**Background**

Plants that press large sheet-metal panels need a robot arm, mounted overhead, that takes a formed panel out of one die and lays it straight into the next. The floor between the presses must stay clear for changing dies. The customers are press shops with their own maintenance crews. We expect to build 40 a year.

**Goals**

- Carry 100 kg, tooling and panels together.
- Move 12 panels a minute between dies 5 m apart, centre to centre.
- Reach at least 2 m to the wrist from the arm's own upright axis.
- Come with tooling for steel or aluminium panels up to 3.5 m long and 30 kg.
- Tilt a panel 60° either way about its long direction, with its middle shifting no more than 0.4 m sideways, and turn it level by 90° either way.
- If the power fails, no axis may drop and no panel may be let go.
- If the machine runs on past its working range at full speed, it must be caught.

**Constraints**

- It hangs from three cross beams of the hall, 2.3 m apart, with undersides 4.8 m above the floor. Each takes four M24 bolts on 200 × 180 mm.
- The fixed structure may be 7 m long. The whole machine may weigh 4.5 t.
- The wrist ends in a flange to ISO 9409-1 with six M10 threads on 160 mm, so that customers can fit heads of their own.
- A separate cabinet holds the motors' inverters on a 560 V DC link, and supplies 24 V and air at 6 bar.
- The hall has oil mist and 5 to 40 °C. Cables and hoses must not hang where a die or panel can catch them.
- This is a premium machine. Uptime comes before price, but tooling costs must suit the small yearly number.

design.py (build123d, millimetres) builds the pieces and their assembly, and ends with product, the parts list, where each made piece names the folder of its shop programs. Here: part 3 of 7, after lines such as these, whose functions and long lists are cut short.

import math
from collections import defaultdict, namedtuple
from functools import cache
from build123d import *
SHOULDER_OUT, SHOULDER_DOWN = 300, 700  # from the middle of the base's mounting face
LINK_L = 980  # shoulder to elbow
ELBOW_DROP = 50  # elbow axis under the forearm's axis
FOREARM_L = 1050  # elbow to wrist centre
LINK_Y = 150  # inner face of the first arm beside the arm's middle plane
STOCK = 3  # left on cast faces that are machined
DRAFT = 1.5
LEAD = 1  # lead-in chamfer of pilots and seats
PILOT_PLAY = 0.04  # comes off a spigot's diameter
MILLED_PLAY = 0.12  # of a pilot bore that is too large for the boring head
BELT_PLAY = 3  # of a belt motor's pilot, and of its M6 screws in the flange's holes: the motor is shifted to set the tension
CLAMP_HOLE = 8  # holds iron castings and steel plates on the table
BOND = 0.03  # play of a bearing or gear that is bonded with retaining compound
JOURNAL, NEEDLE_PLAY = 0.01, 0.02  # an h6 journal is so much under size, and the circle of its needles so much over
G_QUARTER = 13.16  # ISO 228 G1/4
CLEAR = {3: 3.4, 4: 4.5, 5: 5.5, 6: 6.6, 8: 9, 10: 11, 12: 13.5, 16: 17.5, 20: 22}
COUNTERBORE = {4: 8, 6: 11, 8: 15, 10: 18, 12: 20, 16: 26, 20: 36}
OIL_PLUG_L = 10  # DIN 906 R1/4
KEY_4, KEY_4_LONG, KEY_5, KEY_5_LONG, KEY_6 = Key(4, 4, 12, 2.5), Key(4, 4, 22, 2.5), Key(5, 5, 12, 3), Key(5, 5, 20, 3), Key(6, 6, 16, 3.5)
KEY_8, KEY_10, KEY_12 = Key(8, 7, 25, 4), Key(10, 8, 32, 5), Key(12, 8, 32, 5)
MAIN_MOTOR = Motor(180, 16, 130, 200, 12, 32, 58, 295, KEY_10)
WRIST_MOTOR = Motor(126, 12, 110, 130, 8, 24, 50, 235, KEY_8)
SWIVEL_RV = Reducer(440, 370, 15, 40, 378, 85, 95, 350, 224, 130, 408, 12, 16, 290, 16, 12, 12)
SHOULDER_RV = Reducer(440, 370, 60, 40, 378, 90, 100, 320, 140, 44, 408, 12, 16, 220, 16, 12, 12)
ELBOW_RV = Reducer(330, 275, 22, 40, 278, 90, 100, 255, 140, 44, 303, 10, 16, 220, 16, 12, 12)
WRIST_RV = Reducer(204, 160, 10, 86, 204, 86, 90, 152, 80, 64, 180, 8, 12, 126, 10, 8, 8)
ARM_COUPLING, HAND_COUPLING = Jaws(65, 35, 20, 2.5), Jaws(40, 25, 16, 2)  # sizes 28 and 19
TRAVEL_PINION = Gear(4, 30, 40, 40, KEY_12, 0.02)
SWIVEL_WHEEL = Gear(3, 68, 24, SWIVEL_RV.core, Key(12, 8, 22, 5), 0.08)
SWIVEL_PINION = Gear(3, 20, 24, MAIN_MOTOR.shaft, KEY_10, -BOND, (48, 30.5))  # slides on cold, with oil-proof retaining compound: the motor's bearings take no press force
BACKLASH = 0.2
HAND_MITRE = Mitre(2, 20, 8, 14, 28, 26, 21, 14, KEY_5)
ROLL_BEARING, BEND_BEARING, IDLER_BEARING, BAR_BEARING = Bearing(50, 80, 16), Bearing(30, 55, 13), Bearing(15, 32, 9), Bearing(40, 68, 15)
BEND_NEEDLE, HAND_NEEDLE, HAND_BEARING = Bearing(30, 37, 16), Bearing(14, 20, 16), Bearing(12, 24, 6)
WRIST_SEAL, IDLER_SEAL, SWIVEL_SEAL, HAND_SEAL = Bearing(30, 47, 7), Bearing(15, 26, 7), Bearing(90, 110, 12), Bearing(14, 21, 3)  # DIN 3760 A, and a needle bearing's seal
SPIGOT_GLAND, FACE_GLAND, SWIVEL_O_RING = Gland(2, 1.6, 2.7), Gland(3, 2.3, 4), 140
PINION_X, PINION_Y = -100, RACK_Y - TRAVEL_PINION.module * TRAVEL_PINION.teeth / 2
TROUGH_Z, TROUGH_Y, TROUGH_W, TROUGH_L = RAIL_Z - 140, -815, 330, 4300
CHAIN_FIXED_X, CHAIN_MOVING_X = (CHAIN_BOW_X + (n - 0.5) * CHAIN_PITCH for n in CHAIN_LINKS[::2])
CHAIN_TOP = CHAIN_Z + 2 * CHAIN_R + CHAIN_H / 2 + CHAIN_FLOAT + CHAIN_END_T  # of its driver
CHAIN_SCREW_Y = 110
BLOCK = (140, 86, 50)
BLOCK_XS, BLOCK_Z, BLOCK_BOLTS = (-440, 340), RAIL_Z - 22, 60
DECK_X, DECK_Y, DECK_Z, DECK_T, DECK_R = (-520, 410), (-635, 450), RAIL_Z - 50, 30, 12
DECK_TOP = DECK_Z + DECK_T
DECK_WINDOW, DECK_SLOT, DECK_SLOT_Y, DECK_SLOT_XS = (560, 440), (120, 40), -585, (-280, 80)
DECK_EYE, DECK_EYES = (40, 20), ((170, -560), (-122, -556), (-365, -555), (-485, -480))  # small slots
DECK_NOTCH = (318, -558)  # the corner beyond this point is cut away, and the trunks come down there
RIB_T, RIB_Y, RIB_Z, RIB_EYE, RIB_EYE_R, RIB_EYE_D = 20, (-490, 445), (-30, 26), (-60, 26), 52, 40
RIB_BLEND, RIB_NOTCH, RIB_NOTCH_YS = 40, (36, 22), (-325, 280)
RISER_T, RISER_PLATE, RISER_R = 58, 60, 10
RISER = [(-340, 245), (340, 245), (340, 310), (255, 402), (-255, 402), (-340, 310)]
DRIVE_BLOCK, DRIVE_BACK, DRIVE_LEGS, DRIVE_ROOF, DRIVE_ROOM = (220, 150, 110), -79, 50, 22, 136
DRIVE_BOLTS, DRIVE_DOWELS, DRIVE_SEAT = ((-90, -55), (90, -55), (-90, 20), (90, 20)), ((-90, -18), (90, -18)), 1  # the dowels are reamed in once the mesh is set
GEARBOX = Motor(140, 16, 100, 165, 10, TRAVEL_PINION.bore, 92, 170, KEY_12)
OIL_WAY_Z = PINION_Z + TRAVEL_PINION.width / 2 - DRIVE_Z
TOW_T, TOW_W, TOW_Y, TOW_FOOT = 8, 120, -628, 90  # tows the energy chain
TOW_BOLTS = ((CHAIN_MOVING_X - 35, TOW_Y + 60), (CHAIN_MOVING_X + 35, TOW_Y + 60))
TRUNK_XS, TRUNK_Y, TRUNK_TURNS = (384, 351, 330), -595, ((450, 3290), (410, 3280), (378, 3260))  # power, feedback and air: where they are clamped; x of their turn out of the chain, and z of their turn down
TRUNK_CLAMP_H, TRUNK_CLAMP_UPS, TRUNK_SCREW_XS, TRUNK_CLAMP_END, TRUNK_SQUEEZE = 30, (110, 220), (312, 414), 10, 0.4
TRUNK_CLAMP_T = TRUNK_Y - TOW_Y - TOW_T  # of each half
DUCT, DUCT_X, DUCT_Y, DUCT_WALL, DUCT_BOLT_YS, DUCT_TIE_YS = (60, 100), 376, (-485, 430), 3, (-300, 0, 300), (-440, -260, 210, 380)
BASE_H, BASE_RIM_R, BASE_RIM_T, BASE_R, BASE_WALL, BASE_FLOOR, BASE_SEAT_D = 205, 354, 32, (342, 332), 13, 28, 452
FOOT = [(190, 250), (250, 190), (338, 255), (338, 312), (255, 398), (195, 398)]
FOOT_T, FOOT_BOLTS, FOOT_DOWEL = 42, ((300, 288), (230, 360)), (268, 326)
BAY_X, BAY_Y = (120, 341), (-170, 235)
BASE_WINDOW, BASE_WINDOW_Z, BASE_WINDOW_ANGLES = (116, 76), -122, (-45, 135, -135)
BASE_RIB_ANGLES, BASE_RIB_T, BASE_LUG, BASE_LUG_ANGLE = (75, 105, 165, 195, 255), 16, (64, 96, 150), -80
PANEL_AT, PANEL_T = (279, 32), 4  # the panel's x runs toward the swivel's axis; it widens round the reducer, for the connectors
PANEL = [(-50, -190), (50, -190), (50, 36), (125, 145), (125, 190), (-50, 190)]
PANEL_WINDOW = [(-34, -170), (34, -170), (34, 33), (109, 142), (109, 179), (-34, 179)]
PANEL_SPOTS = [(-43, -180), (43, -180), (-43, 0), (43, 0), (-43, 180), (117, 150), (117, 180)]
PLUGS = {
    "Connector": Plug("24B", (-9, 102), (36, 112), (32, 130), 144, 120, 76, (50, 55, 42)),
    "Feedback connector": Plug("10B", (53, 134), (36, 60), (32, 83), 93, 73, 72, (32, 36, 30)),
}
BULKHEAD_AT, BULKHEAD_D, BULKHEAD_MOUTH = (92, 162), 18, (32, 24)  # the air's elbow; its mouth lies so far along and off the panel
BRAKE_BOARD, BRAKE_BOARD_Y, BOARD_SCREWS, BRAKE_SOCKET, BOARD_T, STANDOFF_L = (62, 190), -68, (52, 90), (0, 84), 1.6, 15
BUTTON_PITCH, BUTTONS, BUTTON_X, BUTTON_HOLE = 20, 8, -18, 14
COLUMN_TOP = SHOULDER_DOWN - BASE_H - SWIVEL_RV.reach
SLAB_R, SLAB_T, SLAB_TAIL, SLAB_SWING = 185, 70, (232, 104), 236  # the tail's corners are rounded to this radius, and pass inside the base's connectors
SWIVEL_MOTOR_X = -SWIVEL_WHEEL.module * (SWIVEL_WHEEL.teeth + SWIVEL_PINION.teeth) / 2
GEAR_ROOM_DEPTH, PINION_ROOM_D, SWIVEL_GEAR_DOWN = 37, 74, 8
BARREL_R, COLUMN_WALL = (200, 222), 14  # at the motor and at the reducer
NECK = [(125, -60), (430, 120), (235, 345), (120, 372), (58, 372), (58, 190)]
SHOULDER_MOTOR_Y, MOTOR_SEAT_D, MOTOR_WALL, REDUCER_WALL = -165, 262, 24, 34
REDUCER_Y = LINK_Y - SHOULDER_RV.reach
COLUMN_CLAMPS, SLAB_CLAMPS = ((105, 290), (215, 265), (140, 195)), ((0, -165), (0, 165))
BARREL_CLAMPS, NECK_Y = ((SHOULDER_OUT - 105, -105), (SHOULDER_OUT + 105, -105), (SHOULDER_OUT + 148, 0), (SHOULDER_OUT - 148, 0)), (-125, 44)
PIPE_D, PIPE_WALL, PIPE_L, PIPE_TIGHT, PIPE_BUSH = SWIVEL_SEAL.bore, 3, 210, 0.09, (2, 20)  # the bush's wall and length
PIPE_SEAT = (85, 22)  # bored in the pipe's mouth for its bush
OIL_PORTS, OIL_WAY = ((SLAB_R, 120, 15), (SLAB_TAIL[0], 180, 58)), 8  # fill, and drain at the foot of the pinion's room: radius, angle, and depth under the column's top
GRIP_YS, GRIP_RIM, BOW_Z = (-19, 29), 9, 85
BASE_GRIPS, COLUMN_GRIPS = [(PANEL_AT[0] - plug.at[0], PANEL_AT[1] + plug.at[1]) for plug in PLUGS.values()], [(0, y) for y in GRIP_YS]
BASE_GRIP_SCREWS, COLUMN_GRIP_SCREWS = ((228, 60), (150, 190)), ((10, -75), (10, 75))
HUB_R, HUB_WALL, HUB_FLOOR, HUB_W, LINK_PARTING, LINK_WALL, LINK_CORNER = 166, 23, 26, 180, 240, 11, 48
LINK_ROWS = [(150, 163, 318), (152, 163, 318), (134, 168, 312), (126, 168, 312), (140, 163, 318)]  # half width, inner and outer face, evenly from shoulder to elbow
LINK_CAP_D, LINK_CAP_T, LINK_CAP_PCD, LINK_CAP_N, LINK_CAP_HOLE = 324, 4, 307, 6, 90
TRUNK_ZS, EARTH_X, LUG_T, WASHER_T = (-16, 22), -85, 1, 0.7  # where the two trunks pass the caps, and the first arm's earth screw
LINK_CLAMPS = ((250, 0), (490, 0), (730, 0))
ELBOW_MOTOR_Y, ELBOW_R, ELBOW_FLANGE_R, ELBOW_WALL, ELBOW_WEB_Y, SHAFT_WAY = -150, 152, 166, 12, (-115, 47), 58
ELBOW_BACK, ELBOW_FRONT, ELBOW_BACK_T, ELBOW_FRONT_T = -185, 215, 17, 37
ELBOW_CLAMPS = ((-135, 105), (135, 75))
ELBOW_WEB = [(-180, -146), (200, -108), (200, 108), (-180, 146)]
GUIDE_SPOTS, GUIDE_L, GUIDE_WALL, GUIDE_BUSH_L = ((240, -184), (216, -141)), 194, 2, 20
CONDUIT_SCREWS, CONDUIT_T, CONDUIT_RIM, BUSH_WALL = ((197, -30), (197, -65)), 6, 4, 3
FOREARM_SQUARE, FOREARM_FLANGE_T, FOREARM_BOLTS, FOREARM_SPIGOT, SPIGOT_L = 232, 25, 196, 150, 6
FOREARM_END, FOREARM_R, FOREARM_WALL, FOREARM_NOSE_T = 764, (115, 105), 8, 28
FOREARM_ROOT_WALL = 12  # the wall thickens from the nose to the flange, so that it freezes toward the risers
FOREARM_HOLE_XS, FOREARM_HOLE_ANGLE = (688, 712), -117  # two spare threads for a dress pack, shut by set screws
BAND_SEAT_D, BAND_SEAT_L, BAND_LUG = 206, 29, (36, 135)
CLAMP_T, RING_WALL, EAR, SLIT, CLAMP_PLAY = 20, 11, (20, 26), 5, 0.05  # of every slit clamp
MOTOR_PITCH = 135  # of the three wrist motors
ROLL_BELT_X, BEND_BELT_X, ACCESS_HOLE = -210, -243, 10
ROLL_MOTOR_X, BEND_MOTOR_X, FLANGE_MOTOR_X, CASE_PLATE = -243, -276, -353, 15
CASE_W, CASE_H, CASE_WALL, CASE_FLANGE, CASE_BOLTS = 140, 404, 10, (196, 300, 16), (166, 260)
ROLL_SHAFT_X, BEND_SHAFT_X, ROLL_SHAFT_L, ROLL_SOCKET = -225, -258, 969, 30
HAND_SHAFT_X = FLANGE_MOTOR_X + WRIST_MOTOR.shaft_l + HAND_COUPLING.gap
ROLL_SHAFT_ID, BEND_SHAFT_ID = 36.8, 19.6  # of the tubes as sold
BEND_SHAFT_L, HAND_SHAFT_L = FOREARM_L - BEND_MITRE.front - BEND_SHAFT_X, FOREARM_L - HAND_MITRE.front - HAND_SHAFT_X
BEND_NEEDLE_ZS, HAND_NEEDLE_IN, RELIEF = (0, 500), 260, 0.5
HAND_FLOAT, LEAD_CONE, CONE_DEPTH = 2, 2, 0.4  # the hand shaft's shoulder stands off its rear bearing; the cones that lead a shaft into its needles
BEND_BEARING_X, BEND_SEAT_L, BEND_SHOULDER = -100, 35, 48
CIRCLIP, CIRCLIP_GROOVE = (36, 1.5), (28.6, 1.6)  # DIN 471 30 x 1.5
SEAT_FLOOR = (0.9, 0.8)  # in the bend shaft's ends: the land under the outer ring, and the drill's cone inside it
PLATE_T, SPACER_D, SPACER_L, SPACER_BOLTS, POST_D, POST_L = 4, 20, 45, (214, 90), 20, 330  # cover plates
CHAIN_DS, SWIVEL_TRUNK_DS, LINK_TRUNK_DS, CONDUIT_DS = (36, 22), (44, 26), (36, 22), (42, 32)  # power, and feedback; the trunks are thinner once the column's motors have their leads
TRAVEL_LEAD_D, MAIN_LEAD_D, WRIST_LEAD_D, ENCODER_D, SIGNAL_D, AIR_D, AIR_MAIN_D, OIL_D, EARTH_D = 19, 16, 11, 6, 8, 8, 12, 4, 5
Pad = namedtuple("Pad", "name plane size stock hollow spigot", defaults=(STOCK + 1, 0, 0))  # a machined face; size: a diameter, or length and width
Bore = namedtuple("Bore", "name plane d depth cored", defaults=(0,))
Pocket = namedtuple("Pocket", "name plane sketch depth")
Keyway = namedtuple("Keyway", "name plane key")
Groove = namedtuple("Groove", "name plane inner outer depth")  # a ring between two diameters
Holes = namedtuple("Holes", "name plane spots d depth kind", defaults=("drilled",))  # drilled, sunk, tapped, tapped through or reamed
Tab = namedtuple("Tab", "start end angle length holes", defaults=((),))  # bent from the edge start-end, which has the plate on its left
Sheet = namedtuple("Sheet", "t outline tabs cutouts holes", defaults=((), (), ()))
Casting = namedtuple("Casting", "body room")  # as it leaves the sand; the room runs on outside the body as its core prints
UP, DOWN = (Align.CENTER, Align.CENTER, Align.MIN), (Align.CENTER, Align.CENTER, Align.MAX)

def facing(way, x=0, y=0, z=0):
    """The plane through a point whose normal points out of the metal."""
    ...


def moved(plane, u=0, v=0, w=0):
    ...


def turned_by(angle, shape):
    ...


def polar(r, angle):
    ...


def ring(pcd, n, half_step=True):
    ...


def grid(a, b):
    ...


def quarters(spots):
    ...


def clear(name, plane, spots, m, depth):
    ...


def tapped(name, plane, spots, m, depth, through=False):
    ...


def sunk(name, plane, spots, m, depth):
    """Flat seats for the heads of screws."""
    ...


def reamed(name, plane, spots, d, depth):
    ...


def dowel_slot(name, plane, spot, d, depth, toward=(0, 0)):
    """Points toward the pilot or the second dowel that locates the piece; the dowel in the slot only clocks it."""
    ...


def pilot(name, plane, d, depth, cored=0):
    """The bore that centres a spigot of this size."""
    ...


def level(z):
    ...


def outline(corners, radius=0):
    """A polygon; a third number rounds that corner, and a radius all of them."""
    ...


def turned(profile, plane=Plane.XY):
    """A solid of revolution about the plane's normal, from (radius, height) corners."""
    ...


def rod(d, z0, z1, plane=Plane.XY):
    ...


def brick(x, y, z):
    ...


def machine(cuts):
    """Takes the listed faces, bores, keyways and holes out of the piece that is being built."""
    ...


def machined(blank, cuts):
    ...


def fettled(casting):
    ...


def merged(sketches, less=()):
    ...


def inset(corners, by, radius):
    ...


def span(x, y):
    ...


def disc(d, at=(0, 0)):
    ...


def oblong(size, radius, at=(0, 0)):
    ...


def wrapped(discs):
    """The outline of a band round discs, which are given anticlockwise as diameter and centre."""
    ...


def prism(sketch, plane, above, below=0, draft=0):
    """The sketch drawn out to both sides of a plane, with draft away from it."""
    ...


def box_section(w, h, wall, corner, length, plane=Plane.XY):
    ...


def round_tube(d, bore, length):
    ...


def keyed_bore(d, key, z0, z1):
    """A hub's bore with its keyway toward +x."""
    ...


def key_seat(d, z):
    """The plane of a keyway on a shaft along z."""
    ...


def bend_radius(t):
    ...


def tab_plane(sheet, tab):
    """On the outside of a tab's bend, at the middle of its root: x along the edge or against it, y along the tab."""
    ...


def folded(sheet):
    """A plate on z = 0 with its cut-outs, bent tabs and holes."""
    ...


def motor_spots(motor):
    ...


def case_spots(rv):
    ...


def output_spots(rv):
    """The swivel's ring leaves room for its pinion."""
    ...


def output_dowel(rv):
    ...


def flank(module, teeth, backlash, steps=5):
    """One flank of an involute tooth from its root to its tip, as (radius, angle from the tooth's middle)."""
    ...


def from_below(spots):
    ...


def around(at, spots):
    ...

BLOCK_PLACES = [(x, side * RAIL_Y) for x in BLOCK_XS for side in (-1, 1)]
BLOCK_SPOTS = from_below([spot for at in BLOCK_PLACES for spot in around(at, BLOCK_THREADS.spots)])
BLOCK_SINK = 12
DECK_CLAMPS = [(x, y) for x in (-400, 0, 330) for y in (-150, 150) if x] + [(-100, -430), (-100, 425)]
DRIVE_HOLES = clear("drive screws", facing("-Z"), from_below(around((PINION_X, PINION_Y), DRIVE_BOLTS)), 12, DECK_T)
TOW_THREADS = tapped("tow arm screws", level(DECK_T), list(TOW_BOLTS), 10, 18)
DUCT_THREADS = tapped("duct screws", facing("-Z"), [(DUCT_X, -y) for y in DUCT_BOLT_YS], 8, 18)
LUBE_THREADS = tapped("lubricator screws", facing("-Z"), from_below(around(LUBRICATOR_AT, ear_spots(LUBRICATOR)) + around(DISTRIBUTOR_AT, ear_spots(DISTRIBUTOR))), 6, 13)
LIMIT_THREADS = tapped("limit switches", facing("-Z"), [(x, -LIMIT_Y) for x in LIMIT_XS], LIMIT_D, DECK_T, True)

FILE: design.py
DRIVE_PINS = reamed("drive dowels", facing("-Z"), from_below(around((PINION_X, PINION_Y), DRIVE_DOWELS)), 12, DECK_T)
BLOCK_SEAT = (BLOCK[0] + 10, BLOCK[1] + 24)
# The two blocks on the rack's side are set against the outer wall of their seats
DECK_SEATS = [Pocket("block seats", level(DECK_T), oblong(BLOCK_SEAT, 12, (x, y + (BLOCK_SEAT[1] - BLOCK[1]) / 2 * (y < 0))), DECK_TOP - BLOCK_Z) for x, y in BLOCK_PLACES]
DECK_SEATS += [Pad("drive seat", moved(level(DECK_T - DRIVE_SEAT), PINION_X, PINION_Y + DRIVE_BACK + DRIVE_BLOCK[1] / 2 - 4), (DRIVE_BLOCK[0] + 12, DRIVE_BLOCK[1] + 20), DRIVE_SEAT + 1)]
DECK_TIE_SLOTS = [Pocket("small slots", level(DECK_T), oblong(DECK_EYE, 7, spot), DECK_T) for spot in DECK_EYES]
DECK_CUTS = [Holes("clamp holes", level(DECK_T), DECK_CLAMPS, CLAMP_HOLE, DECK_T), *DECK_SEATS, *DECK_TIE_SLOTS, clear("block screws", facing("-Z"), BLOCK_SPOTS, 10, DECK_T), sunk("block screws", facing("-Z"), BLOCK_SPOTS, 10, BLOCK_SINK), DRIVE_HOLES, DRIVE_PINS, TOW_THREADS, DUCT_THREADS, LUBE_THREADS, LIMIT_THREADS]


def deck():
    windows = [oblong(DECK_WINDOW, 60), *(oblong(DECK_SLOT, 8, (x, DECK_SLOT_Y)) for x in DECK_SLOT_XS)]
    near_left, _, far_right, far_left = span(DECK_X, DECK_Y)
    corners = [near_left, (DECK_NOTCH[0], DECK_Y[0]), DECK_NOTCH, (DECK_X[1], DECK_NOTCH[1]), far_right, far_left]
    return Sheet(DECK_T, outline(corners, DECK_R), cutouts=windows, holes=DECK_CUTS)


def make_deck():
    return folded(deck())


RISER_THREADS = tapped("base screws", facing("-Z"), from_below([(side * x, y) for side in (-1, 1) for x, y in FOOT_BOLTS]), 20, 45)
RISER_CUTS = [Holes("clamp holes", level(RISER_T), [(-130, 320), (130, 320)], CLAMP_HOLE, RISER_PLATE), *(Pad("foot seats", facing("-Z", side * 265, 323), (170, 180), RISER_PLATE - RISER_T + 1) for side in (-1, 1)), RISER_THREADS, reamed("dowel", facing("-Z"), from_below([FOOT_DOWEL]), 16, 25)]


def make_riser():
    with BuildPart() as riser:
        with BuildSketch(level(RISER_T)):
            add(outline(RISER, RISER_R))
        extrude(amount=-RISER_PLATE)
        machine(RISER_CUTS)
    return riser.part


def deck_rib():
    """Crosses an end of the deck, takes the buffers and has a lifting eye; its y is the height above the deck's underside."""
    with BuildSketch() as rib:
        add(outline(span(RIB_Y, RIB_Z)))
        add(disc(2 * RIB_EYE_R, RIB_EYE))
        fillet(rib.vertices().sort_by_distance((*RIB_EYE, 0))[:2], RIB_BLEND)
        with Locations(*((y, RIB_Z[1]) for y in RIB_NOTCH_YS)):
            Rectangle(*RIB_NOTCH, align=(Align.CENTER, Align.MAX), mode=Mode.SUBTRACT)
        fillet([corner for corner in rib.vertices() if abs(corner.X - RIB_EYE[0]) > RIB_EYE_R + 2 * RIB_BLEND], 8)
    return Sheet(RIB_T, rib.sketch, cutouts=[disc(RIB_EYE_D, RIB_EYE)])


def make_deck_rib():
    return folded(deck_rib())


GEARBOX_SEAT = tapped("gearbox screws", level(DRIVE_BLOCK[2]), motor_spots(GEARBOX), GEARBOX.m, DRIVE_ROOF + 4)
DRIVE_BLOCK_CUTS = [
    Pocket("room for the rack", facing("-Z"), oblong((DRIVE_BLOCK[0] + 50, 50), 12, (0, -DRIVE_LEGS - 25)), DRIVE_BLOCK[2] - DRIVE_ROOF),
    Bore("room for the pinion", facing("-Z"), DRIVE_ROOM, DRIVE_BLOCK[2] - DRIVE_ROOF),
    tapped("deck screws", facing("-Z"), from_below(DRIVE_BOLTS), 12, 30),
    reamed("dowels", facing("-Z"), from_below(DRIVE_DOWELS), 12, 20),
    Holes("oil line", facing("+X", DRIVE_BLOCK[0] / 2, 0, OIL_WAY_Z), [(0, 0)], OIL_D + 0.2, (DRIVE_BLOCK[0] - DRIVE_ROOM) / 2 + 2),
    Bore("gearbox pilot", level(DRIVE_BLOCK[2]), GEARBOX.pilot, DRIVE_ROOF + 1),
    GEARBOX_SEAT,
]


def make_drive_block():
    with BuildPart() as block:
        with Locations((0, DRIVE_BACK)):
            Box(*DRIVE_BLOCK, align=(Align.CENTER, Align.MIN, Align.MIN))
        machine(DRIVE_BLOCK_CUTS)
    return block.part


def make_spur_gear(gear):
    """Keyed, and shrunk or bonded on its shaft; a tooth and the keyway look toward +x, and the hub lies below z = 0."""
    hub_d, hub_l = gear.hub
    side, step = flank(gear.module, gear.teeth, BACKLASH / 2), 360 / gear.teeth
    rise, fall = [polar(r, -a) for r, a in side], [polar(r, a) for r, a in side[::-1]]
    with BuildLine() as tooth:
        Spline(*rise[-6:])
        RadiusArc(rise[-1], fall[0], -side[-1][0])
        Spline(*fall[:6])
        RadiusArc(fall[-1], polar(side[0][0], step - side[0][1]), -side[0][0])
        if len(side) > 6:
            Line(*rise[:2])
            Line(*fall[-2:])
    with BuildPart() as wheel:
        with BuildSketch():
            add(Face(Wire([turned_by(k * step, edge) for k in range(gear.teeth) for edge in tooth.edges()])))
        extrude(amount=gear.width)
        if hub_l:
            Cylinder(hub_d / 2, hub_l, align=DOWN)
        machine([Bore("bore", level(gear.width), gear.bore - gear.tight, gear.width + hub_l), Bore("lead-in", facing("-Z", z=-hub_l), gear.bore - gear.tight, 2)])
        add(keyed_bore(gear.bore, gear.key, -hub_l, gear.width)[1], mode=Mode.SUBTRACT)
    return wheel.part


def make_travel_pinion():
    return make_spur_gear(TRAVEL_PINION)


TRUNK_THREADS = tapped("clamp screws", facing("-Z"), from_below([(x - CHAIN_MOVING_X, up) for up in TRUNK_CLAMP_UPS for x in TRUNK_SCREW_XS]), 6, TOW_T, True)

def tow_arm():
    """Its y is the height above the deck; +z looks toward the trough. A wing carries the trunks' clamps."""
    r, half = bend_radius(TOW_T), TOW_W / 2
    low, high = r + TOW_T, CHAIN_TOP - DECK_TOP - r
    reach = [TOW_Y - r - TROUGH_Y + side * CHAIN_SCREW_Y for side in (-1, 1)]
    foot = Tab((-half, low), (half, low), -90, TOW_FOOT - low, [(x - CHAIN_MOVING_X, y - TOW_Y - low) for x, y in TOW_BOLTS])
    flange = Tab((half, high), (-half, high), 90, reach[1] + 22, [(0, y) for y in reach])
    tip, under, over = TRUNK_SCREW_XS[1] + TRUNK_CLAMP_END - CHAIN_MOVING_X, TRUNK_CLAMP_UPS[0] - 25, TRUNK_CLAMP_UPS[1] + 25
    sheet = Sheet(TOW_T, outline([(-half, low), (half, low), (half, under, 10), (tip, under, 10), (tip, over, 10), (half, over, 10), (half, high), (-half, high)]), (foot, flange))
    return sheet._replace(holes=[*(clear("screws", tab_plane(sheet, tab), tab.holes, m, TOW_T) for tab, m in ((foot, 10), (flange, 8))), TRUNK_THREADS])


def make_tow_arm():
    return folded(tow_arm())


def make_trunk_clamp():
    """One of two like halves, which meet on z = 0 and squeeze the three jackets; x is the carriage's."""
    with BuildPart() as half:
        with BuildSketch(Plane.XZ):
            add(outline(span((TRUNK_SCREW_XS[0] - TRUNK_CLAMP_END, TRUNK_SCREW_XS[1] + TRUNK_CLAMP_END), (0, TRUNK_CLAMP_T)), 2))
            for x, d in zip(TRUNK_XS, (*CHAIN_DS, AIR_MAIN_D)):
                add(disc(d - TRUNK_SQUEEZE, (x, 0)), mode=Mode.SUBTRACT)
        extrude(amount=TRUNK_CLAMP_H / 2, both=True)
        chamfer([edge for edge in half.edges().filter_by(GeomType.CIRCLE) if edge.radius > 3], 1)
        machine([clear("screws", level(TRUNK_CLAMP_T), [(x, 0) for x in TRUNK_SCREW_XS], 6, TRUNK_CLAMP_T)])
    return half.part


DUCT_CUTS = [
    clear("deck screws", facing("+Z"), [(0, y) for y in DUCT_BOLT_YS], 8, DUCT_WALL + 1),
    Holes("ways for the driver", facing("-Z", z=-DUCT[1]), [(0, -y) for y in DUCT_BOLT_YS], COUNTERBORE[8], DUCT_WALL + 1),
    Holes("cable ties", facing("+X", DUCT[0] / 2, 0, -DUCT[1] / 2), [(y, z) for y in DUCT_TIE_YS for z in (-15, 15)], 8, DUCT_WALL + 1),
]


def make_service_duct():
    section = Plane((0, DUCT_Y[0], -DUCT[1] / 2), x_dir=(1, 0, 0), z_dir=(0, 1, 0))
    return machined(box_section(*DUCT, DUCT_WALL, 2 * DUCT_WALL, DUCT_Y[1] - DUCT_Y[0], section), DUCT_CUTS)


# ================================================================ base
def window_plane(angle, r):
    return Plane((*polar(r, angle), BASE_WINDOW_Z), x_dir=(*polar(1, angle + 90), 0), z_dir=(*polar(1, angle), 0))


def base_casting():
    parting, under, roof = level(-STOCK), STOCK - BASE_H, BASE_FLOOR - BASE_H
    top, low = BASE_R
    bay = span(BAY_X, BAY_Y)
    lug_hollow = oblong((BASE_LUG[0], BASE_LUG[1] - 2 * BASE_WALL), 8, (top - BASE_WALL - 1, 0))  # the lug is cored from inside to an even wall
    flat = lambda inside: Plane((BAY_X[1] - inside - 2, 0, -STOCK), z_dir=(1, 0, -math.tan(math.radians(DRAFT))))
    with BuildPart() as body:
        add(turned([(0, -STOCK), (BASE_RIM_R, -STOCK), (BASE_RIM_R - 1, -BASE_RIM_T, 5), (top, -BASE_RIM_T - 1, 4), (low, under, 14), (0, under)]))
        split(bisect_by=flat(0), keep=Keep.BOTTOM)
        add(prism(outline(bay, 25), parting, 0, BASE_H - 2 * STOCK, DRAFT))
        for u, v in grid(2, 2):
            add(prism(outline([(u * x, v * y) for x, y in FOOT][:: int(u * v)], 14), parting, 2 * STOCK, FOOT_T - STOCK, DRAFT))
        for angle in BASE_RIB_ANGLES:
            add(turned_by(angle, prism(oblong((36, BASE_RIB_T + 4), 7, (BASE_RIM_R - 20, 0)), parting, 0, 165, DRAFT)))
        add(turned_by(BASE_LUG_ANGLE, prism(oblong(BASE_LUG[:2], 14, (top, 0)), parting, 0, BASE_LUG[2], DRAFT)))
        add(prism(disc(BASE_SEAT_D - 6), level(under), 0, 2 * STOCK, 10))
        add(prism(outline(PANEL, 10), PANEL_SEAT.offset(-STOCK), 2 * STOCK, 0, 10))
    with BuildPart() as room:
        add(turned([(0, 40), (top - BASE_WALL - 3, 40), (top - BASE_WALL + 1, -STOCK), (low - BASE_WALL, roof, 12), (0, roof)]))
        split(bisect_by=flat(BASE_WALL + 2), keep=Keep.BOTTOM)
        add(prism(inset(bay, BASE_WALL, 14), parting, 40, -roof - STOCK, DRAFT))
        add(prism(disc(SWIVEL_RV.spigot - 2 * STOCK), level(roof), 0, BASE_FLOOR + 30, DRAFT))
        add(prism(outline(PANEL_WINDOW, 8), PANEL_SEAT.offset(-BASE_FLOOR), BASE_FLOOR + 30, 0, DRAFT))
        add(turned_by(BASE_LUG_ANGLE, prism(lug_hollow, parting.offset(-BASE_WALL), 0, BASE_LUG[2] - 2 * BASE_WALL, DRAFT)))
        for angle in BASE_WINDOW_ANGLES:
            add(prism(oblong(BASE_WINDOW, 16), window_plane(angle, low), 25, 40))
    return Casting(body.part, room.part)


BASE_SEAT = facing("-Z", z=-BASE_H)
PANEL_SEAT = Plane((*PANEL_AT, -BASE_H), x_dir=(-1, 0, 0), z_dir=(0, 0, -1))
SWIVEL_THREADS = tapped("reducer screws", BASE_SEAT, case_spots(SWIVEL_RV), SWIVEL_RV.case_m, BASE_FLOOR, True)
PANEL_THREADS = tapped("panel screws", PANEL_SEAT, PANEL_SPOTS, 5, 12)
BASE_CLAMPS = ring(2 * 270, 4, False)[1:]
FOOT_GRIP = FOOT_T - 2
BASE_GRIP_THREADS = tapped("trunk plate screws", level(BASE_FLOOR - BASE_H), list(BASE_GRIP_SCREWS), 6, 14)
BASE_CUTS = [
    Holes("clamp holes", facing("-Z", z=STOCK - BASE_H), BASE_CLAMPS, CLAMP_HOLE, BASE_FLOOR),
    *(Pad("feet", moved(Plane.XY, *spot), (170, 230)) for spot in quarters([(264, 294)])),
    clear("carriage screws", level(0), quarters(FOOT_BOLTS), 20, FOOT_T),
    reamed("dowels", level(0), [FOOT_DOWEL, (-FOOT_DOWEL[0], -FOOT_DOWEL[1])], 16, 25),
    *(Pad("screw seats", moved(facing("-Z", z=-FOOT_GRIP), *spot), COUNTERBORE[20]) for spot in quarters(FOOT_BOLTS)),
    Pad("reducer seat", BASE_SEAT, BASE_SEAT_D, hollow=SWIVEL_RV.spigot - 10),
    pilot("reducer spigot", BASE_SEAT, SWIVEL_RV.spigot, BASE_FLOOR + 1, SWIVEL_RV.spigot - 10),
    Pocket("panel seat", PANEL_SEAT.offset(STOCK + 1), inset(PANEL, -3, 12), STOCK + 1),
    SWIVEL_THREADS,
    PANEL_THREADS,
    BASE_GRIP_THREADS,
]


def make_base():
    return machined(fettled(base_casting()), BASE_CUTS)


PLUG_THREADS = [tapped("connector screws", level(PANEL_T), around(plug.at, grid(*plug.screws)), 4, PANEL_T, True) for plug in PLUGS.values()]
BULKHEAD_THREAD = tapped("air bulkhead", level(PANEL_T), [BULKHEAD_AT], BULKHEAD_D, PANEL_T, True)
BRAKE_BOARD_SPOTS = [(side * BOARD_SCREWS[0] / 2, row * BOARD_SCREWS[1]) for row in (-1, 0, 1) for side in (-1, 1)]
BRAKE_BOARD_THREADS = tapped("standoffs", level(PANEL_T), around((0, BRAKE_BOARD_Y), BRAKE_BOARD_SPOTS), 3, PANEL_T, True)
BUTTON_SPOTS = [(BUTTON_X, (k - (BUTTONS - 1) / 2) * BUTTON_PITCH) for k in range(BUTTONS)]


def base_panel():
    cutouts = [*(oblong(plug.cutout, 3, plug.at) for plug in PLUGS.values()), *(disc(BUTTON_HOLE, spot) for spot in around((0, BRAKE_BOARD_Y), BUTTON_SPOTS))]
    return Sheet(PANEL_T, outline(PANEL, 10), cutouts=cutouts, holes=[clear("screws", level(PANEL_T), PANEL_SPOTS, 5, PANEL_T), *PLUG_THREADS, BULKHEAD_THREAD, BRAKE_BOARD_THREADS])


def make_base_panel():
    return folded(base_panel())


def make_board(size, screw_spots):
    with BuildPart() as board:
        with BuildSketch():
            Rectangle(*size)
            with Locations(*screw_spots):
                Circle(1.6, mode=Mode.SUBTRACT)
        extrude(amount=BOARD_T)
    return board.part


def make_brake_board():
    return make_board(BRAKE_BOARD, BRAKE_BOARD_SPOTS)


def trunk_plate(grips, screws):
    """Its two bushes grip the trunks."""
    bushes = [(d + 2 * BUSH_WALL, at) for d, at in zip(SWIVEL_TRUNK_DS, grips)]
    rounds = [(d + 2 * GRIP_RIM, at) for d, at in [*bushes, *((CLEAR[6], spot) for spot in screws)]]
    plate = merged([wrapped(rounds[:2]), *(wrapped([bush, ear]) for bush, ear in zip(rounds, rounds[2:]))])
    return Sheet(CONDUIT_T, plate, cutouts=[disc(*bush) for bush in bushes], holes=[clear("screws", level(CONDUIT_T), list(screws), 6, CONDUIT_T)])


def make_base_trunk_plate():
    return folded(trunk_plate(BASE_GRIPS, BASE_GRIP_SCREWS))


def make_column_trunk_plate():
    return folded(trunk_plate(COLUMN_GRIPS, COLUMN_GRIP_SCREWS))


# ================================================================ column
def print_end(r, z, way):
    """The drafted end of a core print whose axis lies in the parting."""
    return [(r, z), (0, z + way * 0.05 * r)][::way]


def barrel_room(rv, motor_y, inner_r, flare=()):
    """Between a motor's wall and a reducer's wall, with a print through each; the parting is at 0."""
    back, front, motor, spigot = motor_y + MOTOR_WALL, REDUCER_Y - REDUCER_WALL, MAIN_MOTOR.pilot / 2 - STOCK, rv.spigot / 2 - STOCK
    return [(0, motor_y - 45), (motor - 2, motor_y - 45), (motor, back), (inner_r - 30, back, 10), (inner_r - 4, back + 30, 10), *(flare or [(inner_r, front, 6)]), (spigot, front), (spigot - 2, REDUCER_Y + 45), (0, REDUCER_Y + 45)]


def barrel_cuts(rv, motor_y, x, z, flange_r):
    """The seats of a main motor and its reducer, which are in line, and the threads for a cover plate."""
    reducer, motor = facing("+Y", x, REDUCER_Y, z), facing("-Y", x, motor_y, z)
    return [
        tapped("reducer screws", reducer, case_spots(rv), rv.case_m, 23),
        tapped("motor screws", motor, motor_spots(MAIN_MOTOR), MAIN_MOTOR.m, MOTOR_WALL, True),
        tapped("cover plate screws", motor, grid(*SPACER_BOLTS), 6, 14),
        Pad("reducer seat", reducer, 2 * flange_r + 2, hollow=rv.spigot - 10),
        pilot("reducer spigot", reducer, rv.spigot, min(rv.sink, REDUCER_WALL) + 2, rv.spigot - 10),
        Pad("motor seat", motor, MOTOR_SEAT_D + 6, hollow=MAIN_MOTOR.pilot - 10),
        pilot("motor pilot", motor, MAIN_MOTOR.pilot, 8, MAIN_MOTOR.pilot - 10),
    ]


def column_casting():
    shoulder, y, (small, big) = facing("+Y", SHOULDER_OUT), SHOULDER_MOTOR_Y, BARREL_R
    low, gears = COLUMN_TOP - SLAB_T, COLUMN_TOP - GEAR_ROOM_DEPTH + STOCK
    plan = merged([disc(2 * SLAB_R), outline(span((-SLAB_TAIL[0] - 20, 0), (-SLAB_TAIL[1], SLAB_TAIL[1]))) & disc(2 * SLAB_SWING)])
    with BuildPart() as body:
        for shape, top in ((plan, COLUMN_TOP - STOCK), (disc(SWIVEL_RV.carrier), COLUMN_TOP + 2 * STOCK)):
            add(prism(shape, level(low - 10), SLAB_T + 20) & prism(outline(span((-SLAB_TAIL[0], SLAB_R + 20), (low - 2 * STOCK, top)), 6), Plane.XZ, SLAB_R + 1, SLAB_R + 1, 1))
        add(prism(outline(NECK, 24), Plane.XZ, -NECK_Y[0], NECK_Y[1], DRAFT))
        add(turned([(0, y - STOCK), (MOTOR_SEAT_D / 2 - 2, y - STOCK), (MOTOR_SEAT_D / 2, y + 6), (small - 40, y + 9, 20), (small - 4, y + 48, 30), (big, 0), (big - 1.5, REDUCER_Y + STOCK), (0, REDUCER_Y + STOCK)], shoulder))
    with BuildPart() as room:
        add(prism(inset(NECK, COLUMN_WALL + 2, 12), Plane.XZ, -NECK_Y[0] - COLUMN_WALL, REDUCER_Y - REDUCER_WALL - 2, DRAFT))
        split(bisect_by=level(low - 2 * STOCK), keep=Keep.BOTTOM)
        add(turned(barrel_room(SHOULDER_RV, y, small - COLUMN_WALL, [(big - COLUMN_WALL, 0, 20), (big - COLUMN_WALL, REDUCER_Y - REDUCER_WALL, 6)]), shoulder))
        pipe, wheel, pinion = (d / 2 - STOCK for d in (PIPE_D, SWIVEL_RV.pilot, PINION_ROOM_D))
        add(turned([*print_end(pipe, low - 35, -1), (pipe, gears), (wheel, gears), *print_end(wheel, COLUMN_TOP + 40, 1)]))
        add(turned([*print_end(pinion, low - 35, -1), *print_end(pinion, COLUMN_TOP + 36, 1)], Plane((SWIVEL_MOTOR_X, 0, 0))))
    return Casting(body.part, room.part)


SWIVEL_SEAT = facing("-Z", SWIVEL_MOTOR_X, 0, COLUMN_TOP - SLAB_T)
COLUMN_THREADS = tapped("reducer screws", level(COLUMN_TOP), output_spots(SWIVEL_RV), SWIVEL_RV.out_m, 34)
SWIVEL_MOTOR_THREADS = tapped("motor screws", SWIVEL_SEAT, motor_spots(MAIN_MOTOR), MAIN_MOTOR.m, 22)
COLUMN_GRIP_THREADS = tapped("trunk plate screws", facing("-Z", z=COLUMN_TOP - SLAB_T), from_below(COLUMN_GRIP_SCREWS), 6, 14)
SWIVEL_PLUGS = [tapped("oil plugs", Plane((*polar(r, angle), COLUMN_TOP - down), z_dir=(*polar(1, angle), 0)), [(0, 0)], G_QUARTER, OIL_PLUG_L + 3) for r, angle, down in OIL_PORTS]
SWIVEL_GROOVE = Groove("groove for the O-ring", SWIVEL_SEAT, SWIVEL_O_RING + 2 * (FACE_GLAND.cord - FACE_GLAND.width), SWIVEL_O_RING + 2 * FACE_GLAND.cord, FACE_GLAND.depth)
SHOULDER_CUTS = barrel_cuts(SHOULDER_RV, SHOULDER_MOTOR_Y, SHOULDER_OUT, 0, BARREL_R[1])
COLUMN_CUTS = [
    Holes("clamp holes", facing("-Y", y=NECK_Y[0]), list(COLUMN_CLAMPS), CLAMP_HOLE, COLUMN_WALL + 4),
    Holes("clamp holes", facing("+Y", y=NECK_Y[1]), from_below(COLUMN_CLAMPS), CLAMP_HOLE, REDUCER_WALL),
    Holes("clamp holes", facing("-Y", y=SHOULDER_MOTOR_Y), list(BARREL_CLAMPS), CLAMP_HOLE, 2 * MOTOR_WALL),
    Holes("clamp holes", level(COLUMN_TOP + 2 * STOCK), list(SLAB_CLAMPS), CLAMP_HOLE, SLAB_T + 4 * STOCK),
    *SHOULDER_CUTS,
    Pad("swivel face", level(COLUMN_TOP), SWIVEL_RV.carrier + 6, 2 * STOCK + 1, SWIVEL_RV.pilot - 10),
    pilot("pilot and room for the wheel", level(COLUMN_TOP), SWIVEL_RV.pilot, GEAR_ROOM_DEPTH, PIPE_D - 10),
    Bore("room for the pinion", moved(level(COLUMN_TOP), SWIVEL_MOTOR_X), PINION_ROOM_D, SLAB_T + 2 * STOCK + 1, PINION_ROOM_D - 10),
    Bore("seat of the pipe", level(COLUMN_TOP - GEAR_ROOM_DEPTH), PIPE_D, SLAB_T - GEAR_ROOM_DEPTH + 2 * STOCK + 1, PIPE_D - 10),
    COLUMN_THREADS,
    dowel_slot("dowel slot", level(COLUMN_TOP), *output_dowel(SWIVEL_RV), SWIVEL_RV.dowel, 20),
    Pad("swivel motor seat", SWIVEL_SEAT, (MAIN_MOTOR.square + 6,) * 2, 2 * STOCK + 1),
    pilot("swivel motor pilot", SWIVEL_SEAT, MAIN_MOTOR.pilot, 5, PINION_ROOM_D),
    SWIVEL_GROOVE,
    SWIVEL_MOTOR_THREADS,
    *(Pad("spacer seats", moved(COLUMN_GRIP_THREADS.plane, *spot), SPACER_D + 6, 2 * STOCK + 1) for spot in COLUMN_GRIP_THREADS.spots),
    COLUMN_GRIP_THREADS,
    *(Holes("oil ways", plug.plane, plug.spots, OIL_WAY, SLAB_R - SWIVEL_RV.pilot / 2 + 2) for plug in SWIVEL_PLUGS),
    *SWIVEL_PLUGS,
]


def make_column():
    return machined(fettled(column_casting()), COLUMN_CUTS)


def make_swivel_wheel():
    return make_spur_gear(SWIVEL_WHEEL)


def make_swivel_pinion():
    return make_spur_gear(SWIVEL_PINION)


def sleeve_profile(d, bore, length):
    r, b, c = d / 2, bore / 2, LEAD / 2
    return [(b + c, 0), (r - c, 0), (r, c), (r, length - c), (r - c, length), (b + c, length), (b, length - c), (b, c)]


def pipe_profile(d):
    bore, (seat, depth), c = PIPE_D - 2 * PIPE_WALL, PIPE_SEAT, LEAD / 2
    plain = sleeve_profile(d, bore, PIPE_L)
    return [*plain[:5], (seat / 2 + c, PIPE_L), (seat / 2, PIPE_L - c), (seat / 2, PIPE_L - depth), (bore / 2, PIPE_L - depth - c), plain[-1]]


def make_cable_pipe():
    return turned(pipe_profile(PIPE_D + PIPE_TIGHT))


# ================================================================ first arm
def link_loft(wall=0):
    lean = math.tan(math.radians(DRAFT))
    with BuildPart() as body:
        for k, (half, inner, outer) in enumerate(LINK_ROWS):
            side = [(y, half - wall - lean * abs(y - LINK_PARTING), LINK_CORNER - wall) for y in (inner + wall, outer - wall)]
            side.insert(1, (LINK_PARTING, half - wall))
            with BuildSketch(Plane.YZ.offset(k * LINK_L / (len(LINK_ROWS) - 1))):
                add(outline([(y, -z, *r) for y, z, *r in side] + side[::-1]))
        loft()
    return body.part


def link_casting():
    hubs = [facing("+Y", x) for x in (0, LINK_L)]
    inner, outer, floor = LINK_Y - STOCK, LINK_Y + HUB_W + STOCK, LINK_Y + HUB_FLOOR + STOCK
    r, eye = HUB_R - HUB_WALL, SHOULDER_RV.pilot / 2 - STOCK
    with BuildPart() as body:
        add(link_loft())
        for hub in hubs:
            add(turned([(0, inner), (HUB_R - 14, inner), (HUB_R - 2, inner + 12), (HUB_R, LINK_PARTING), (HUB_R - 2.5, outer), (0, outer)], hub))
    with BuildPart() as room:
        add(link_loft(LINK_WALL))
        for hub in hubs:
            add(rod(2 * r - 20, inner, outer, hub), mode=Mode.SUBTRACT)
            add(turned([(0, inner - 40), (eye - 2, inner - 40), (eye, floor), (r, floor, 8), (r + 2, LINK_PARTING), (r - 1, outer + 40), (0, outer + 40)], hub))
    return Casting(body.part, room.part)


def link_hub_cuts(x):
    rv, inner, floor, outer = SHOULDER_RV, facing("-Y", x, LINK_Y), facing("+Y", x, LINK_Y + HUB_FLOOR), facing("+Y", x, LINK_Y + HUB_W)
    return [
        tapped("cap screws", outer, ring(LINK_CAP_PCD, LINK_CAP_N), 6, 12),
        Pad("reducer faces", inner, 2 * HUB_R - 10, hollow=rv.pilot - 10),
        pilot("reducer pilots", inner, rv.pilot, 8, rv.pilot - 10),
        clear("reducer screws", inner, output_spots(rv), rv.out_m, HUB_FLOOR + STOCK),
        dowel_slot("dowel slots", inner, *output_dowel(rv), rv.dowel, 19),
        Pad("cap seats", outer, 2 * HUB_R + 16, hollow=2 * (HUB_R - HUB_WALL) - 18),
        Pad("screw seats", floor, rv.out_pcd + 30, hollow=rv.pilot - 10),
    ]


EARTH_THREAD = tapped("earth screw", facing("+Y", EARTH_X, LINK_Y + HUB_FLOOR), [(0, 0)], 6, 14)
LINK_CUTS = [*(Holes("clamp holes", facing(way, y=y), list(LINK_CLAMPS), CLAMP_HOLE, 40) for way, y in (("-Y", LINK_Y + 5), ("+Y", LINK_Y + HUB_W - 5))), *link_hub_cuts(0), *link_hub_cuts(LINK_L), EARTH_THREAD]


def make_link():
    return machined(fettled(link_casting()), LINK_CUTS)


def link_cap():
    return Sheet(LINK_CAP_T, disc(LINK_CAP_D), cutouts=[disc(LINK_CAP_HOLE)], holes=[clear("screws", level(LINK_CAP_T), ring(LINK_CAP_PCD, LINK_CAP_N), 6, LINK_CAP_T)])


def make_link_cap():
    return folded(link_cap())


# ================================================================ elbow and forearm
def end_flange(x, size, corner):
    """Stands across the forearm's axis between two values of x, drafted for a parting at y = 0."""
    drafted = prism(outline(span(x, (-size[1] / 2, size[1] / 2))), Plane.XZ, size[0] / 2 + 1, size[0] / 2 + 1, DRAFT)
    return drafted & prism(oblong(size, corner), Plane.YZ.offset(x[0] - 1), x[1] - x[0] + 2)


def elbow_casting():
    elbow, y = facing("+Y", z=-ELBOW_DROP), ELBOW_MOTOR_Y
    with BuildPart() as body:
        add(turned([(0, y - STOCK), (MOTOR_SEAT_D / 2 - 2, y - STOCK), (MOTOR_SEAT_D / 2, y + 6), (ELBOW_R - 3, y + 24, 15), (ELBOW_R, -25, 20), (ELBOW_FLANGE_R, 0), (ELBOW_FLANGE_R - 1.5, REDUCER_Y + STOCK), (0, REDUCER_Y + STOCK)], elbow))
        add(prism(outline(ELBOW_WEB, 8), Plane.XZ, -ELBOW_WEB_Y[0], ELBOW_WEB_Y[1], DRAFT))
        add(end_flange((ELBOW_FRONT - ELBOW_FRONT_T, ELBOW_FRONT + 2 * STOCK), (FOREARM_SQUARE, FOREARM_SQUARE + 6), 20))
        add(end_flange((ELBOW_BACK - 2 * STOCK, ELBOW_BACK + ELBOW_BACK_T), (CASE_FLANGE[0], CASE_FLANGE[1] + 6), 20))
    with BuildPart() as room:
        add(prism(inset(ELBOW_WEB, ELBOW_WALL + 2, 10), Plane.XZ, -ELBOW_WEB_Y[0] - ELBOW_WALL, REDUCER_Y - REDUCER_WALL - 2, DRAFT))
        add(brick((ELBOW_BACK + 30, ELBOW_FRONT - ELBOW_FRONT_T), (-200, 200), (-200, 200)), mode=Mode.INTERSECT)
        add(turned(barrel_room(ELBOW_RV, y, ELBOW_R - ELBOW_WALL + 2), elbow))
        add(turned([*print_end(SHAFT_WAY / 2, ELBOW_BACK - 45, -1), *print_end(SHAFT_WAY / 2, ELBOW_FRONT + 45, 1)], Plane.YZ))
    return Casting(body.part, room.part)


ELBOW_CUTS = barrel_cuts(ELBOW_RV, ELBOW_MOTOR_Y, 0, -ELBOW_DROP, ELBOW_FLANGE_R)
FOREARM_THREADS = tapped("forearm screws", facing("+X", ELBOW_FRONT), grid(FOREARM_BOLTS, FOREARM_BOLTS), 16, ELBOW_FRONT_T + 4)
CASE_THREADS = tapped("motor case screws", facing("-X", ELBOW_BACK), grid(*CASE_BOLTS), 10, 18)
CASE_DOWELS = [(-CASE_BOLTS[0] / 2, 0), (CASE_BOLTS[0] / 2, 0)]
CONDUIT_THREADS = tapped("conduit bracket screws", facing("+Y", y=FOREARM_SQUARE / 2), from_below(CONDUIT_SCREWS), 8, 16)
ELBOW_HOUSING_CUTS = [
    Holes("clamp holes", facing("-Y", y=ELBOW_WEB_Y[0]), list(ELBOW_CLAMPS), CLAMP_HOLE, ELBOW_WALL + 4),
    Holes("clamp holes", facing("+Y", y=ELBOW_WEB_Y[1]), from_below(ELBOW_CLAMPS), CLAMP_HOLE, REDUCER_WALL),
    *ELBOW_CUTS,
    Pad("forearm face", FOREARM_THREADS.plane, (FOREARM_SQUARE + 14,) * 2, 2 * STOCK + 1),
    pilot("forearm spigot", FOREARM_THREADS.plane, FOREARM_SPIGOT, SPIGOT_L + 2, SHAFT_WAY - 2),
    FOREARM_THREADS,
    Pad("motor case face", CASE_THREADS.plane, (CASE_FLANGE[0] + 14, CASE_FLANGE[1] + 14), 2 * STOCK + 1),
    Bore("bearing seat", CASE_THREADS.plane, ROLL_BEARING.od + BOND, ROLL_BEARING.width, SHAFT_WAY - 2),
    Pocket("room for the inner ring", CASE_THREADS.plane.offset(-ROLL_BEARING.width), disc(ROLL_BEARING.od - 8), 2),
    CASE_THREADS,
    reamed("dowels", CASE_THREADS.plane, CASE_DOWELS, 8, 11),
    CONDUIT_THREADS,
]


def make_elbow_housing():
    return machined(fettled(elbow_casting()), ELBOW_HOUSING_CUTS)


CONDUIT_BRACKET_AT = CONDUIT_THREADS.plane.location


def guide_bore(conduit):
    return conduit + 2 * BUSH_WALL


def conduit_bracket():
    """Lies on the side of the elbow housing; a guide tube is welded over each of its two holes."""
    holes = [(guide_bore(d), spot) for d, spot in zip(CONDUIT_DS, from_below(GUIDE_SPOTS))]
    large, small = ((d + 2 * (GUIDE_WALL + CONDUIT_RIM), spot) for d, spot in holes)
    plate = wrapped([large, small, (4 * CLEAR[8], CONDUIT_THREADS.spots[0])])
    return Sheet(CONDUIT_T, plate, cutouts=[disc(*hole) for hole in holes], holes=[clear("screws", level(CONDUIT_T), CONDUIT_THREADS.spots, 8, CONDUIT_T)])


def make_large_guide_tube(conduit=CONDUIT_DS[0]):
    return round_tube(guide_bore(conduit) + 2 * GUIDE_WALL, guide_bore(conduit), GUIDE_L)


def make_small_guide_tube():
    return make_large_guide_tube(CONDUIT_DS[1])


def make_conduit_bracket():
    return folded(conduit_bracket())


WRIST_MOTOR_SEATS = [facing("-X", x, 0, z) for x, z in ((ROLL_MOTOR_X, MOTOR_PITCH), (BEND_MOTOR_X, -MOTOR_PITCH), (FLANGE_MOTOR_X, 0))]


def motor_case_casting():
    """Three steps, one for each wrist motor, open toward the elbow housing."""
    parting, square = facing("-X", ELBOW_BACK + STOCK), WRIST_MOTOR.square
    steps = [span((-CASE_W / 2, CASE_W / 2), v) for v in ((-CASE_H / 2, 0), (0, CASE_H / 2), (square / 2 - MOTOR_PITCH, MOTOR_PITCH - square / 2))]
    with BuildPart() as case:
        add(prism(oblong(CASE_FLANGE[:2], 20), parting, CASE_FLANGE[2] + STOCK + 2, 0, DRAFT))
        for step, seat in zip(steps, WRIST_MOTOR_SEATS):
            add(prism(outline(step, 14), parting, parting.origin.X - seat.origin.X - STOCK, 0, DRAFT))
            add(prism(oblong((square - 4,) * 2, 12), seat.offset(-STOCK), 2 * STOCK, 0, 5))
    with BuildPart() as room:
        for step, seat in zip(steps, WRIST_MOTOR_SEATS):
            add(prism(inset(step, CASE_WALL, 8), parting, parting.origin.X - seat.origin.X - CASE_PLATE, 40, DRAFT))
            add(prism(disc(WRIST_MOTOR.pilot - 2 * STOCK), seat.offset(-CASE_PLATE), CASE_PLATE + 25, 0, DRAFT))
    return Casting(case.part, room.part)


WRIST_MOTOR_THREADS = [tapped("motor screws", seat, motor_spots(WRIST_MOTOR), m, CASE_PLATE, True) for seat, m in zip(WRIST_MOTOR_SEATS, (6, 6, WRIST_MOTOR.m))]
MOTOR_CASE_CUTS = [
    Pad("joint face", facing("+X", ELBOW_BACK), (CASE_FLANGE[0] + 6, CASE_H + 6)),
    clear("housing screws", facing("+X", ELBOW_BACK), CASE_THREADS.spots, 10, CASE_FLANGE[2] + 2),
    reamed("dowel", facing("+X", ELBOW_BACK), CASE_DOWELS[:1], 8, 11),
    dowel_slot("dowel slot", facing("+X", ELBOW_BACK), CASE_DOWELS[1], 8, 11, CASE_DOWELS[0]),
    *(Pad("screw seats", moved(CASE_THREADS.plane, *spot, CASE_FLANGE[2]), 22) for spot in CASE_THREADS.spots),
    *(Pad("motor seats", seat, (WRIST_MOTOR.square,) * 2, hollow=WRIST_MOTOR.pilot - 10) for seat in WRIST_MOTOR_SEATS),
    *(Bore("motor pilots", seat, WRIST_MOTOR.pilot + play, 6, WRIST_MOTOR.pilot - 10) for seat, play in zip(WRIST_MOTOR_SEATS, (BELT_PLAY, BELT_PLAY, MILLED_PLAY))),
    Holes("ways to the belts", facing("-Y", y=-CASE_W / 2), [(ROLL_BELT_X, MOTOR_PITCH / 2), (BEND_BELT_X, -MOTOR_PITCH / 2)], ACCESS_HOLE, 2 * CASE_WALL),
    *WRIST_MOTOR_THREADS,
]


def make_motor_case():
    return machined(fettled(motor_case_casting()), MOTOR_CASE_CUTS)


def forearm_casting():
    back, root, nose = ELBOW_FRONT - STOCK, ELBOW_FRONT + FOREARM_FLANGE_T, FOREARM_END + STOCK
    big, small = FOREARM_R
    spigot, rear, front = FOREARM_SPIGOT / 2 + STOCK, FOREARM_SPIGOT / 2 - 12, WRIST_RV.spigot / 2 - STOCK
    with BuildPart() as body:
        add(prism(oblong((FOREARM_SQUARE,) * 2, 18), Plane.YZ.offset(back), root - back, 0, DRAFT))
        add(turned([(0, back - SPIGOT_L), (spigot - 0.5, back - SPIGOT_L), (spigot, back), (big, back + 1), (big, root - 1), (small, nose), (0, nose)], Plane.YZ))
    wall = [(big - FOREARM_ROOT_WALL, root, 12), (small - FOREARM_WALL + 0.5, FOREARM_END - FOREARM_NOSE_T, 10)]
    return Casting(body.part, turned([(0, back - 60), (rear - 2, back - 60), (rear, back), (rear - 1, root), *wall, (front, wall[1][1]), (front - 2, nose + 50), (0, nose + 50)], Plane.YZ))


ROLL_THREADS = tapped("reducer screws", facing("+X", FOREARM_END), case_spots(WRIST_RV), WRIST_RV.case_m, 18)

def forearm_hole(x):
    root, (big, small) = ELBOW_FRONT + FOREARM_FLANGE_T, FOREARM_R
    r = big + (small - big) * (x - root) / (FOREARM_END + STOCK - root)
    return tapped("spare threads", Plane((x, *polar(r, FOREARM_HOLE_ANGLE)), x_dir=(1, 0, 0), z_dir=(0, *polar(1, FOREARM_HOLE_ANGLE))), [(0, 0)], 6, FOREARM_WALL + 1, True)


FOREARM_HOLES = [forearm_hole(x) for x in FOREARM_HOLE_XS]
FOREARM_CUTS = [
    Pad("end of the spigot", facing("-X", ELBOW_FRONT - SPIGOT_L), FOREARM_SPIGOT + 12, hollow=FOREARM_SPIGOT - 34),
    Pad("joint face", facing("-X", ELBOW_FRONT), (FOREARM_SQUARE + 8,) * 2, SPIGOT_L + 1, spigot=FOREARM_SPIGOT - PILOT_PLAY),
    clear("housing screws", facing("-X", ELBOW_FRONT), FOREARM_THREADS.spots, 16, FOREARM_FLANGE_T),
    Pad("reducer seat", ROLL_THREADS.plane, 2 * FOREARM_R[1] + 6, hollow=WRIST_RV.spigot - 10),
    Pad("seat of the hose band", facing("+X", FOREARM_END - BAND_SEAT_L), BAND_SEAT_D + 42, BAND_SEAT_L + 1, spigot=BAND_SEAT_D),
    pilot("reducer spigot", ROLL_THREADS.plane, WRIST_RV.spigot, WRIST_RV.sink + 2, WRIST_RV.spigot - 10),
    ROLL_THREADS,
    *FOREARM_HOLES,
]


def make_forearm():
    return machined(fettled(forearm_casting()), FOREARM_CUTS)


def keyways(d, *seats):
    return [Keyway("keyways", key_seat(d, z), key) for key, z in seats]


def needle_seat(plane, needle, way):
    """A cup's seat at the end of a way that is drilled wider than the cup."""
    return [Holes("relieved way", plane, [(0, 0)], needle.od + RELIEF, way), reamed("needle bearing", plane, [(0, 0)], needle.od, way + needle.width)]


ROLL_SHAFT_CUTS = [
    *keyways(ROLL_BEARING.bore, (KEY_8, ROLL_BELT_X - ROLL_SHAFT_X + 2), (KEY_8, ROLL_SHAFT_L - ROLL_SOCKET / 2)),
    reamed("needle bearing", facing("-Z"), [(0, 0)], BEND_NEEDLE.od, BEND_NEEDLE.width),
    *needle_seat(level(ROLL_SHAFT_L), BEND_NEEDLE, ROLL_SHAFT_L - BEND_NEEDLE_ZS[1] - BEND_NEEDLE.width),
]
ROLL_SHAFT_PROFILE = sleeve_profile(ROLL_BEARING.bore - BOND, ROLL_SHAFT_ID, ROLL_SHAFT_L)
BEND_KEY_IN = HAND_BEARING.width + 1 + KEY_6.length / 2  # from each end, past the seat of the ball bearing there
BEND_SHAFT_CUTS = [*keyways(BEND_BEARING.bore, (KEY_6, BEND_KEY_IN), (KEY_6, BEND_SHAFT_L - BEND_KEY_IN)), *(cut for plane in (level(BEND_SHAFT_L), facing("-Z")) for cut in needle_seat(plane.offset(-HAND_BEARING.width), HAND_NEEDLE, HAND_NEEDLE_IN - HAND_BEARING.width))]
HAND_SEAL_Z = BEND_SHAFT_L - HAND_BEARING.width - 1 - HAND_SEAL.width
BEND_SHAFT_CUTS += [reamed("seal", level(BEND_SHAFT_L - HAND_BEARING.width), [(0, 0)], HAND_SEAL.od, HAND_SEAL.width + 1)]
GROOVE_Z = FOREARM_L + BEND_BEARING_X - BEND_SHAFT_X  # the circlip's groove ends here; bearing and gear are bonded beyond it
HAND_SHAFT_CUTS = keyways(HAND_BEARING.bore, (KEY_4_LONG, HAND_COUPLING.hub_l / 2), (KEY_4, HAND_SHAFT_L - (HAND_MITRE.back - HAND_MITRE.front) / 2))
HAND_JOURNAL = (BEND_SHAFT_X - HAND_SHAFT_X + HAND_BEARING.width + HAND_FLOAT, BEND_SHAFT_X - HAND_SHAFT_X + BEND_SHAFT_L - HAND_BEARING.width)


def bend_shaft_profile():
    """With a lead-in cone at the back, and a ball bearing's seat in each end."""
    journal, bonded, (groove, width), end = (BEND_BEARING.bore - JOURNAL) / 2, (BEND_BEARING.bore - BOND) / 2, CIRCLIP_GROOVE, BEND_SHAFT_L
    outside = [(journal - CONE_DEPTH, 0), (journal, LEAD_CONE), (journal, GROOVE_Z - width), (groove / 2, GROOVE_Z - width), (groove / 2, GROOVE_Z), (bonded, GROOVE_Z), (bonded, end - CONE_DEPTH), (bonded - CONE_DEPTH, end)]
    seats, (land, sink) = seat_profile(HAND_BEARING, 0, end, BEND_SHAFT_ID), SEAT_FLOOR
    floor = [(HAND_BEARING.od / 2 - land, HAND_BEARING.width), (BEND_SHAFT_ID / 2, HAND_BEARING.width + sink)]
    return outside + seats[:3] + [(r, end - z) for r, z in floor] + floor[::-1] + seats[5:]


def hand_shaft_profile():
    """Its front shoulder bears on the ball bearing behind its gear; the rear one has a cone that leads it into the needles."""
    end, journal, (rear, front), c = (HAND_BEARING.bore - BOND) / 2, (HAND_NEEDLE.bore - JOURNAL) / 2, HAND_JOURNAL, CONE_DEPTH
    return [(0, 0), (end - c, 0), (end, c), (end, rear), (journal - CONE_DEPTH, rear), (journal, rear + LEAD_CONE), (journal, front), (end, front), (end, HAND_SHAFT_L - c), (end - c, HAND_SHAFT_L), (0, HAND_SHAFT_L)]


def make_roll_shaft():
    return machined(turned(ROLL_SHAFT_PROFILE), ROLL_SHAFT_CUTS)


def make_bend_shaft():
    return machined(turned(bend_shaft_profile()), BEND_SHAFT_CUTS)


def make_hand_shaft():
    return machined(turned(hand_shaft_profile()), HAND_SHAFT_CUTS)


Ring = namedtuple("Ring", "d at angle")  # a slit clamp: what it grips, where, and the way its ears point


def ring_screw(clamp):
    """The thread in a clamp's far ear."""
    plane = facing("+Y", clamp.d / 2 + RING_WALL + EAR[0] / 2 - 1, -SLIT / 2, CLAMP_T / 2)
    return tapped("clamp screws", Plane(Location(clamp.at, clamp.angle) * plane.location), [(0, 0)], 6, (EAR[1] - SLIT) / 2, True)


def clamp_plate(rings, web, cuts=()):
    """Slit rings on a web; one screw across each pair of ears draws them shut."""
    shapes, bores, slits, screws = [web], [], [], []
    for clamp in rings:
        place, reach, thread = Location(clamp.at, clamp.angle), clamp.d / 2 + RING_WALL + EAR[0], ring_screw(clamp)
        shapes += [disc(clamp.d + 2 * RING_WALL, clamp.at), outline(span((clamp.d / 2 - 4, reach), (-EAR[1] / 2, EAR[1] / 2)), 3).moved(place)]
        bores.append(Bore("bores", moved(level(CLAMP_T), *clamp.at), clamp.d + CLAMP_PLAY, CLAMP_T, clamp.d - 2))
        slits.append(Pocket("slits", level(CLAMP_T), outline(span((clamp.d / 2 - SLIT, reach + SLIT), (-SLIT / 2, SLIT / 2))).moved(place), CLAMP_T))
        screws += [clear("clamp screws", thread.plane.offset((EAR[1] + SLIT) / 2), [(0, 0)], 6, EAR[1] / 2), thread]
    return Sheet(CLAMP_T, merged(shapes), cutouts=[disc(clamp.d - 2, clamp.at) for clamp in rings], holes=[*bores, *screws, *cuts, *slits])


BAND_RING = Ring(BAND_SEAT_D, (0, 0), 180)
BAND_THREAD = tapped("hose post", facing("+Y", 0, BAND_LUG[1], CLAMP_T / 2), [(0, 0)], 10, 19)
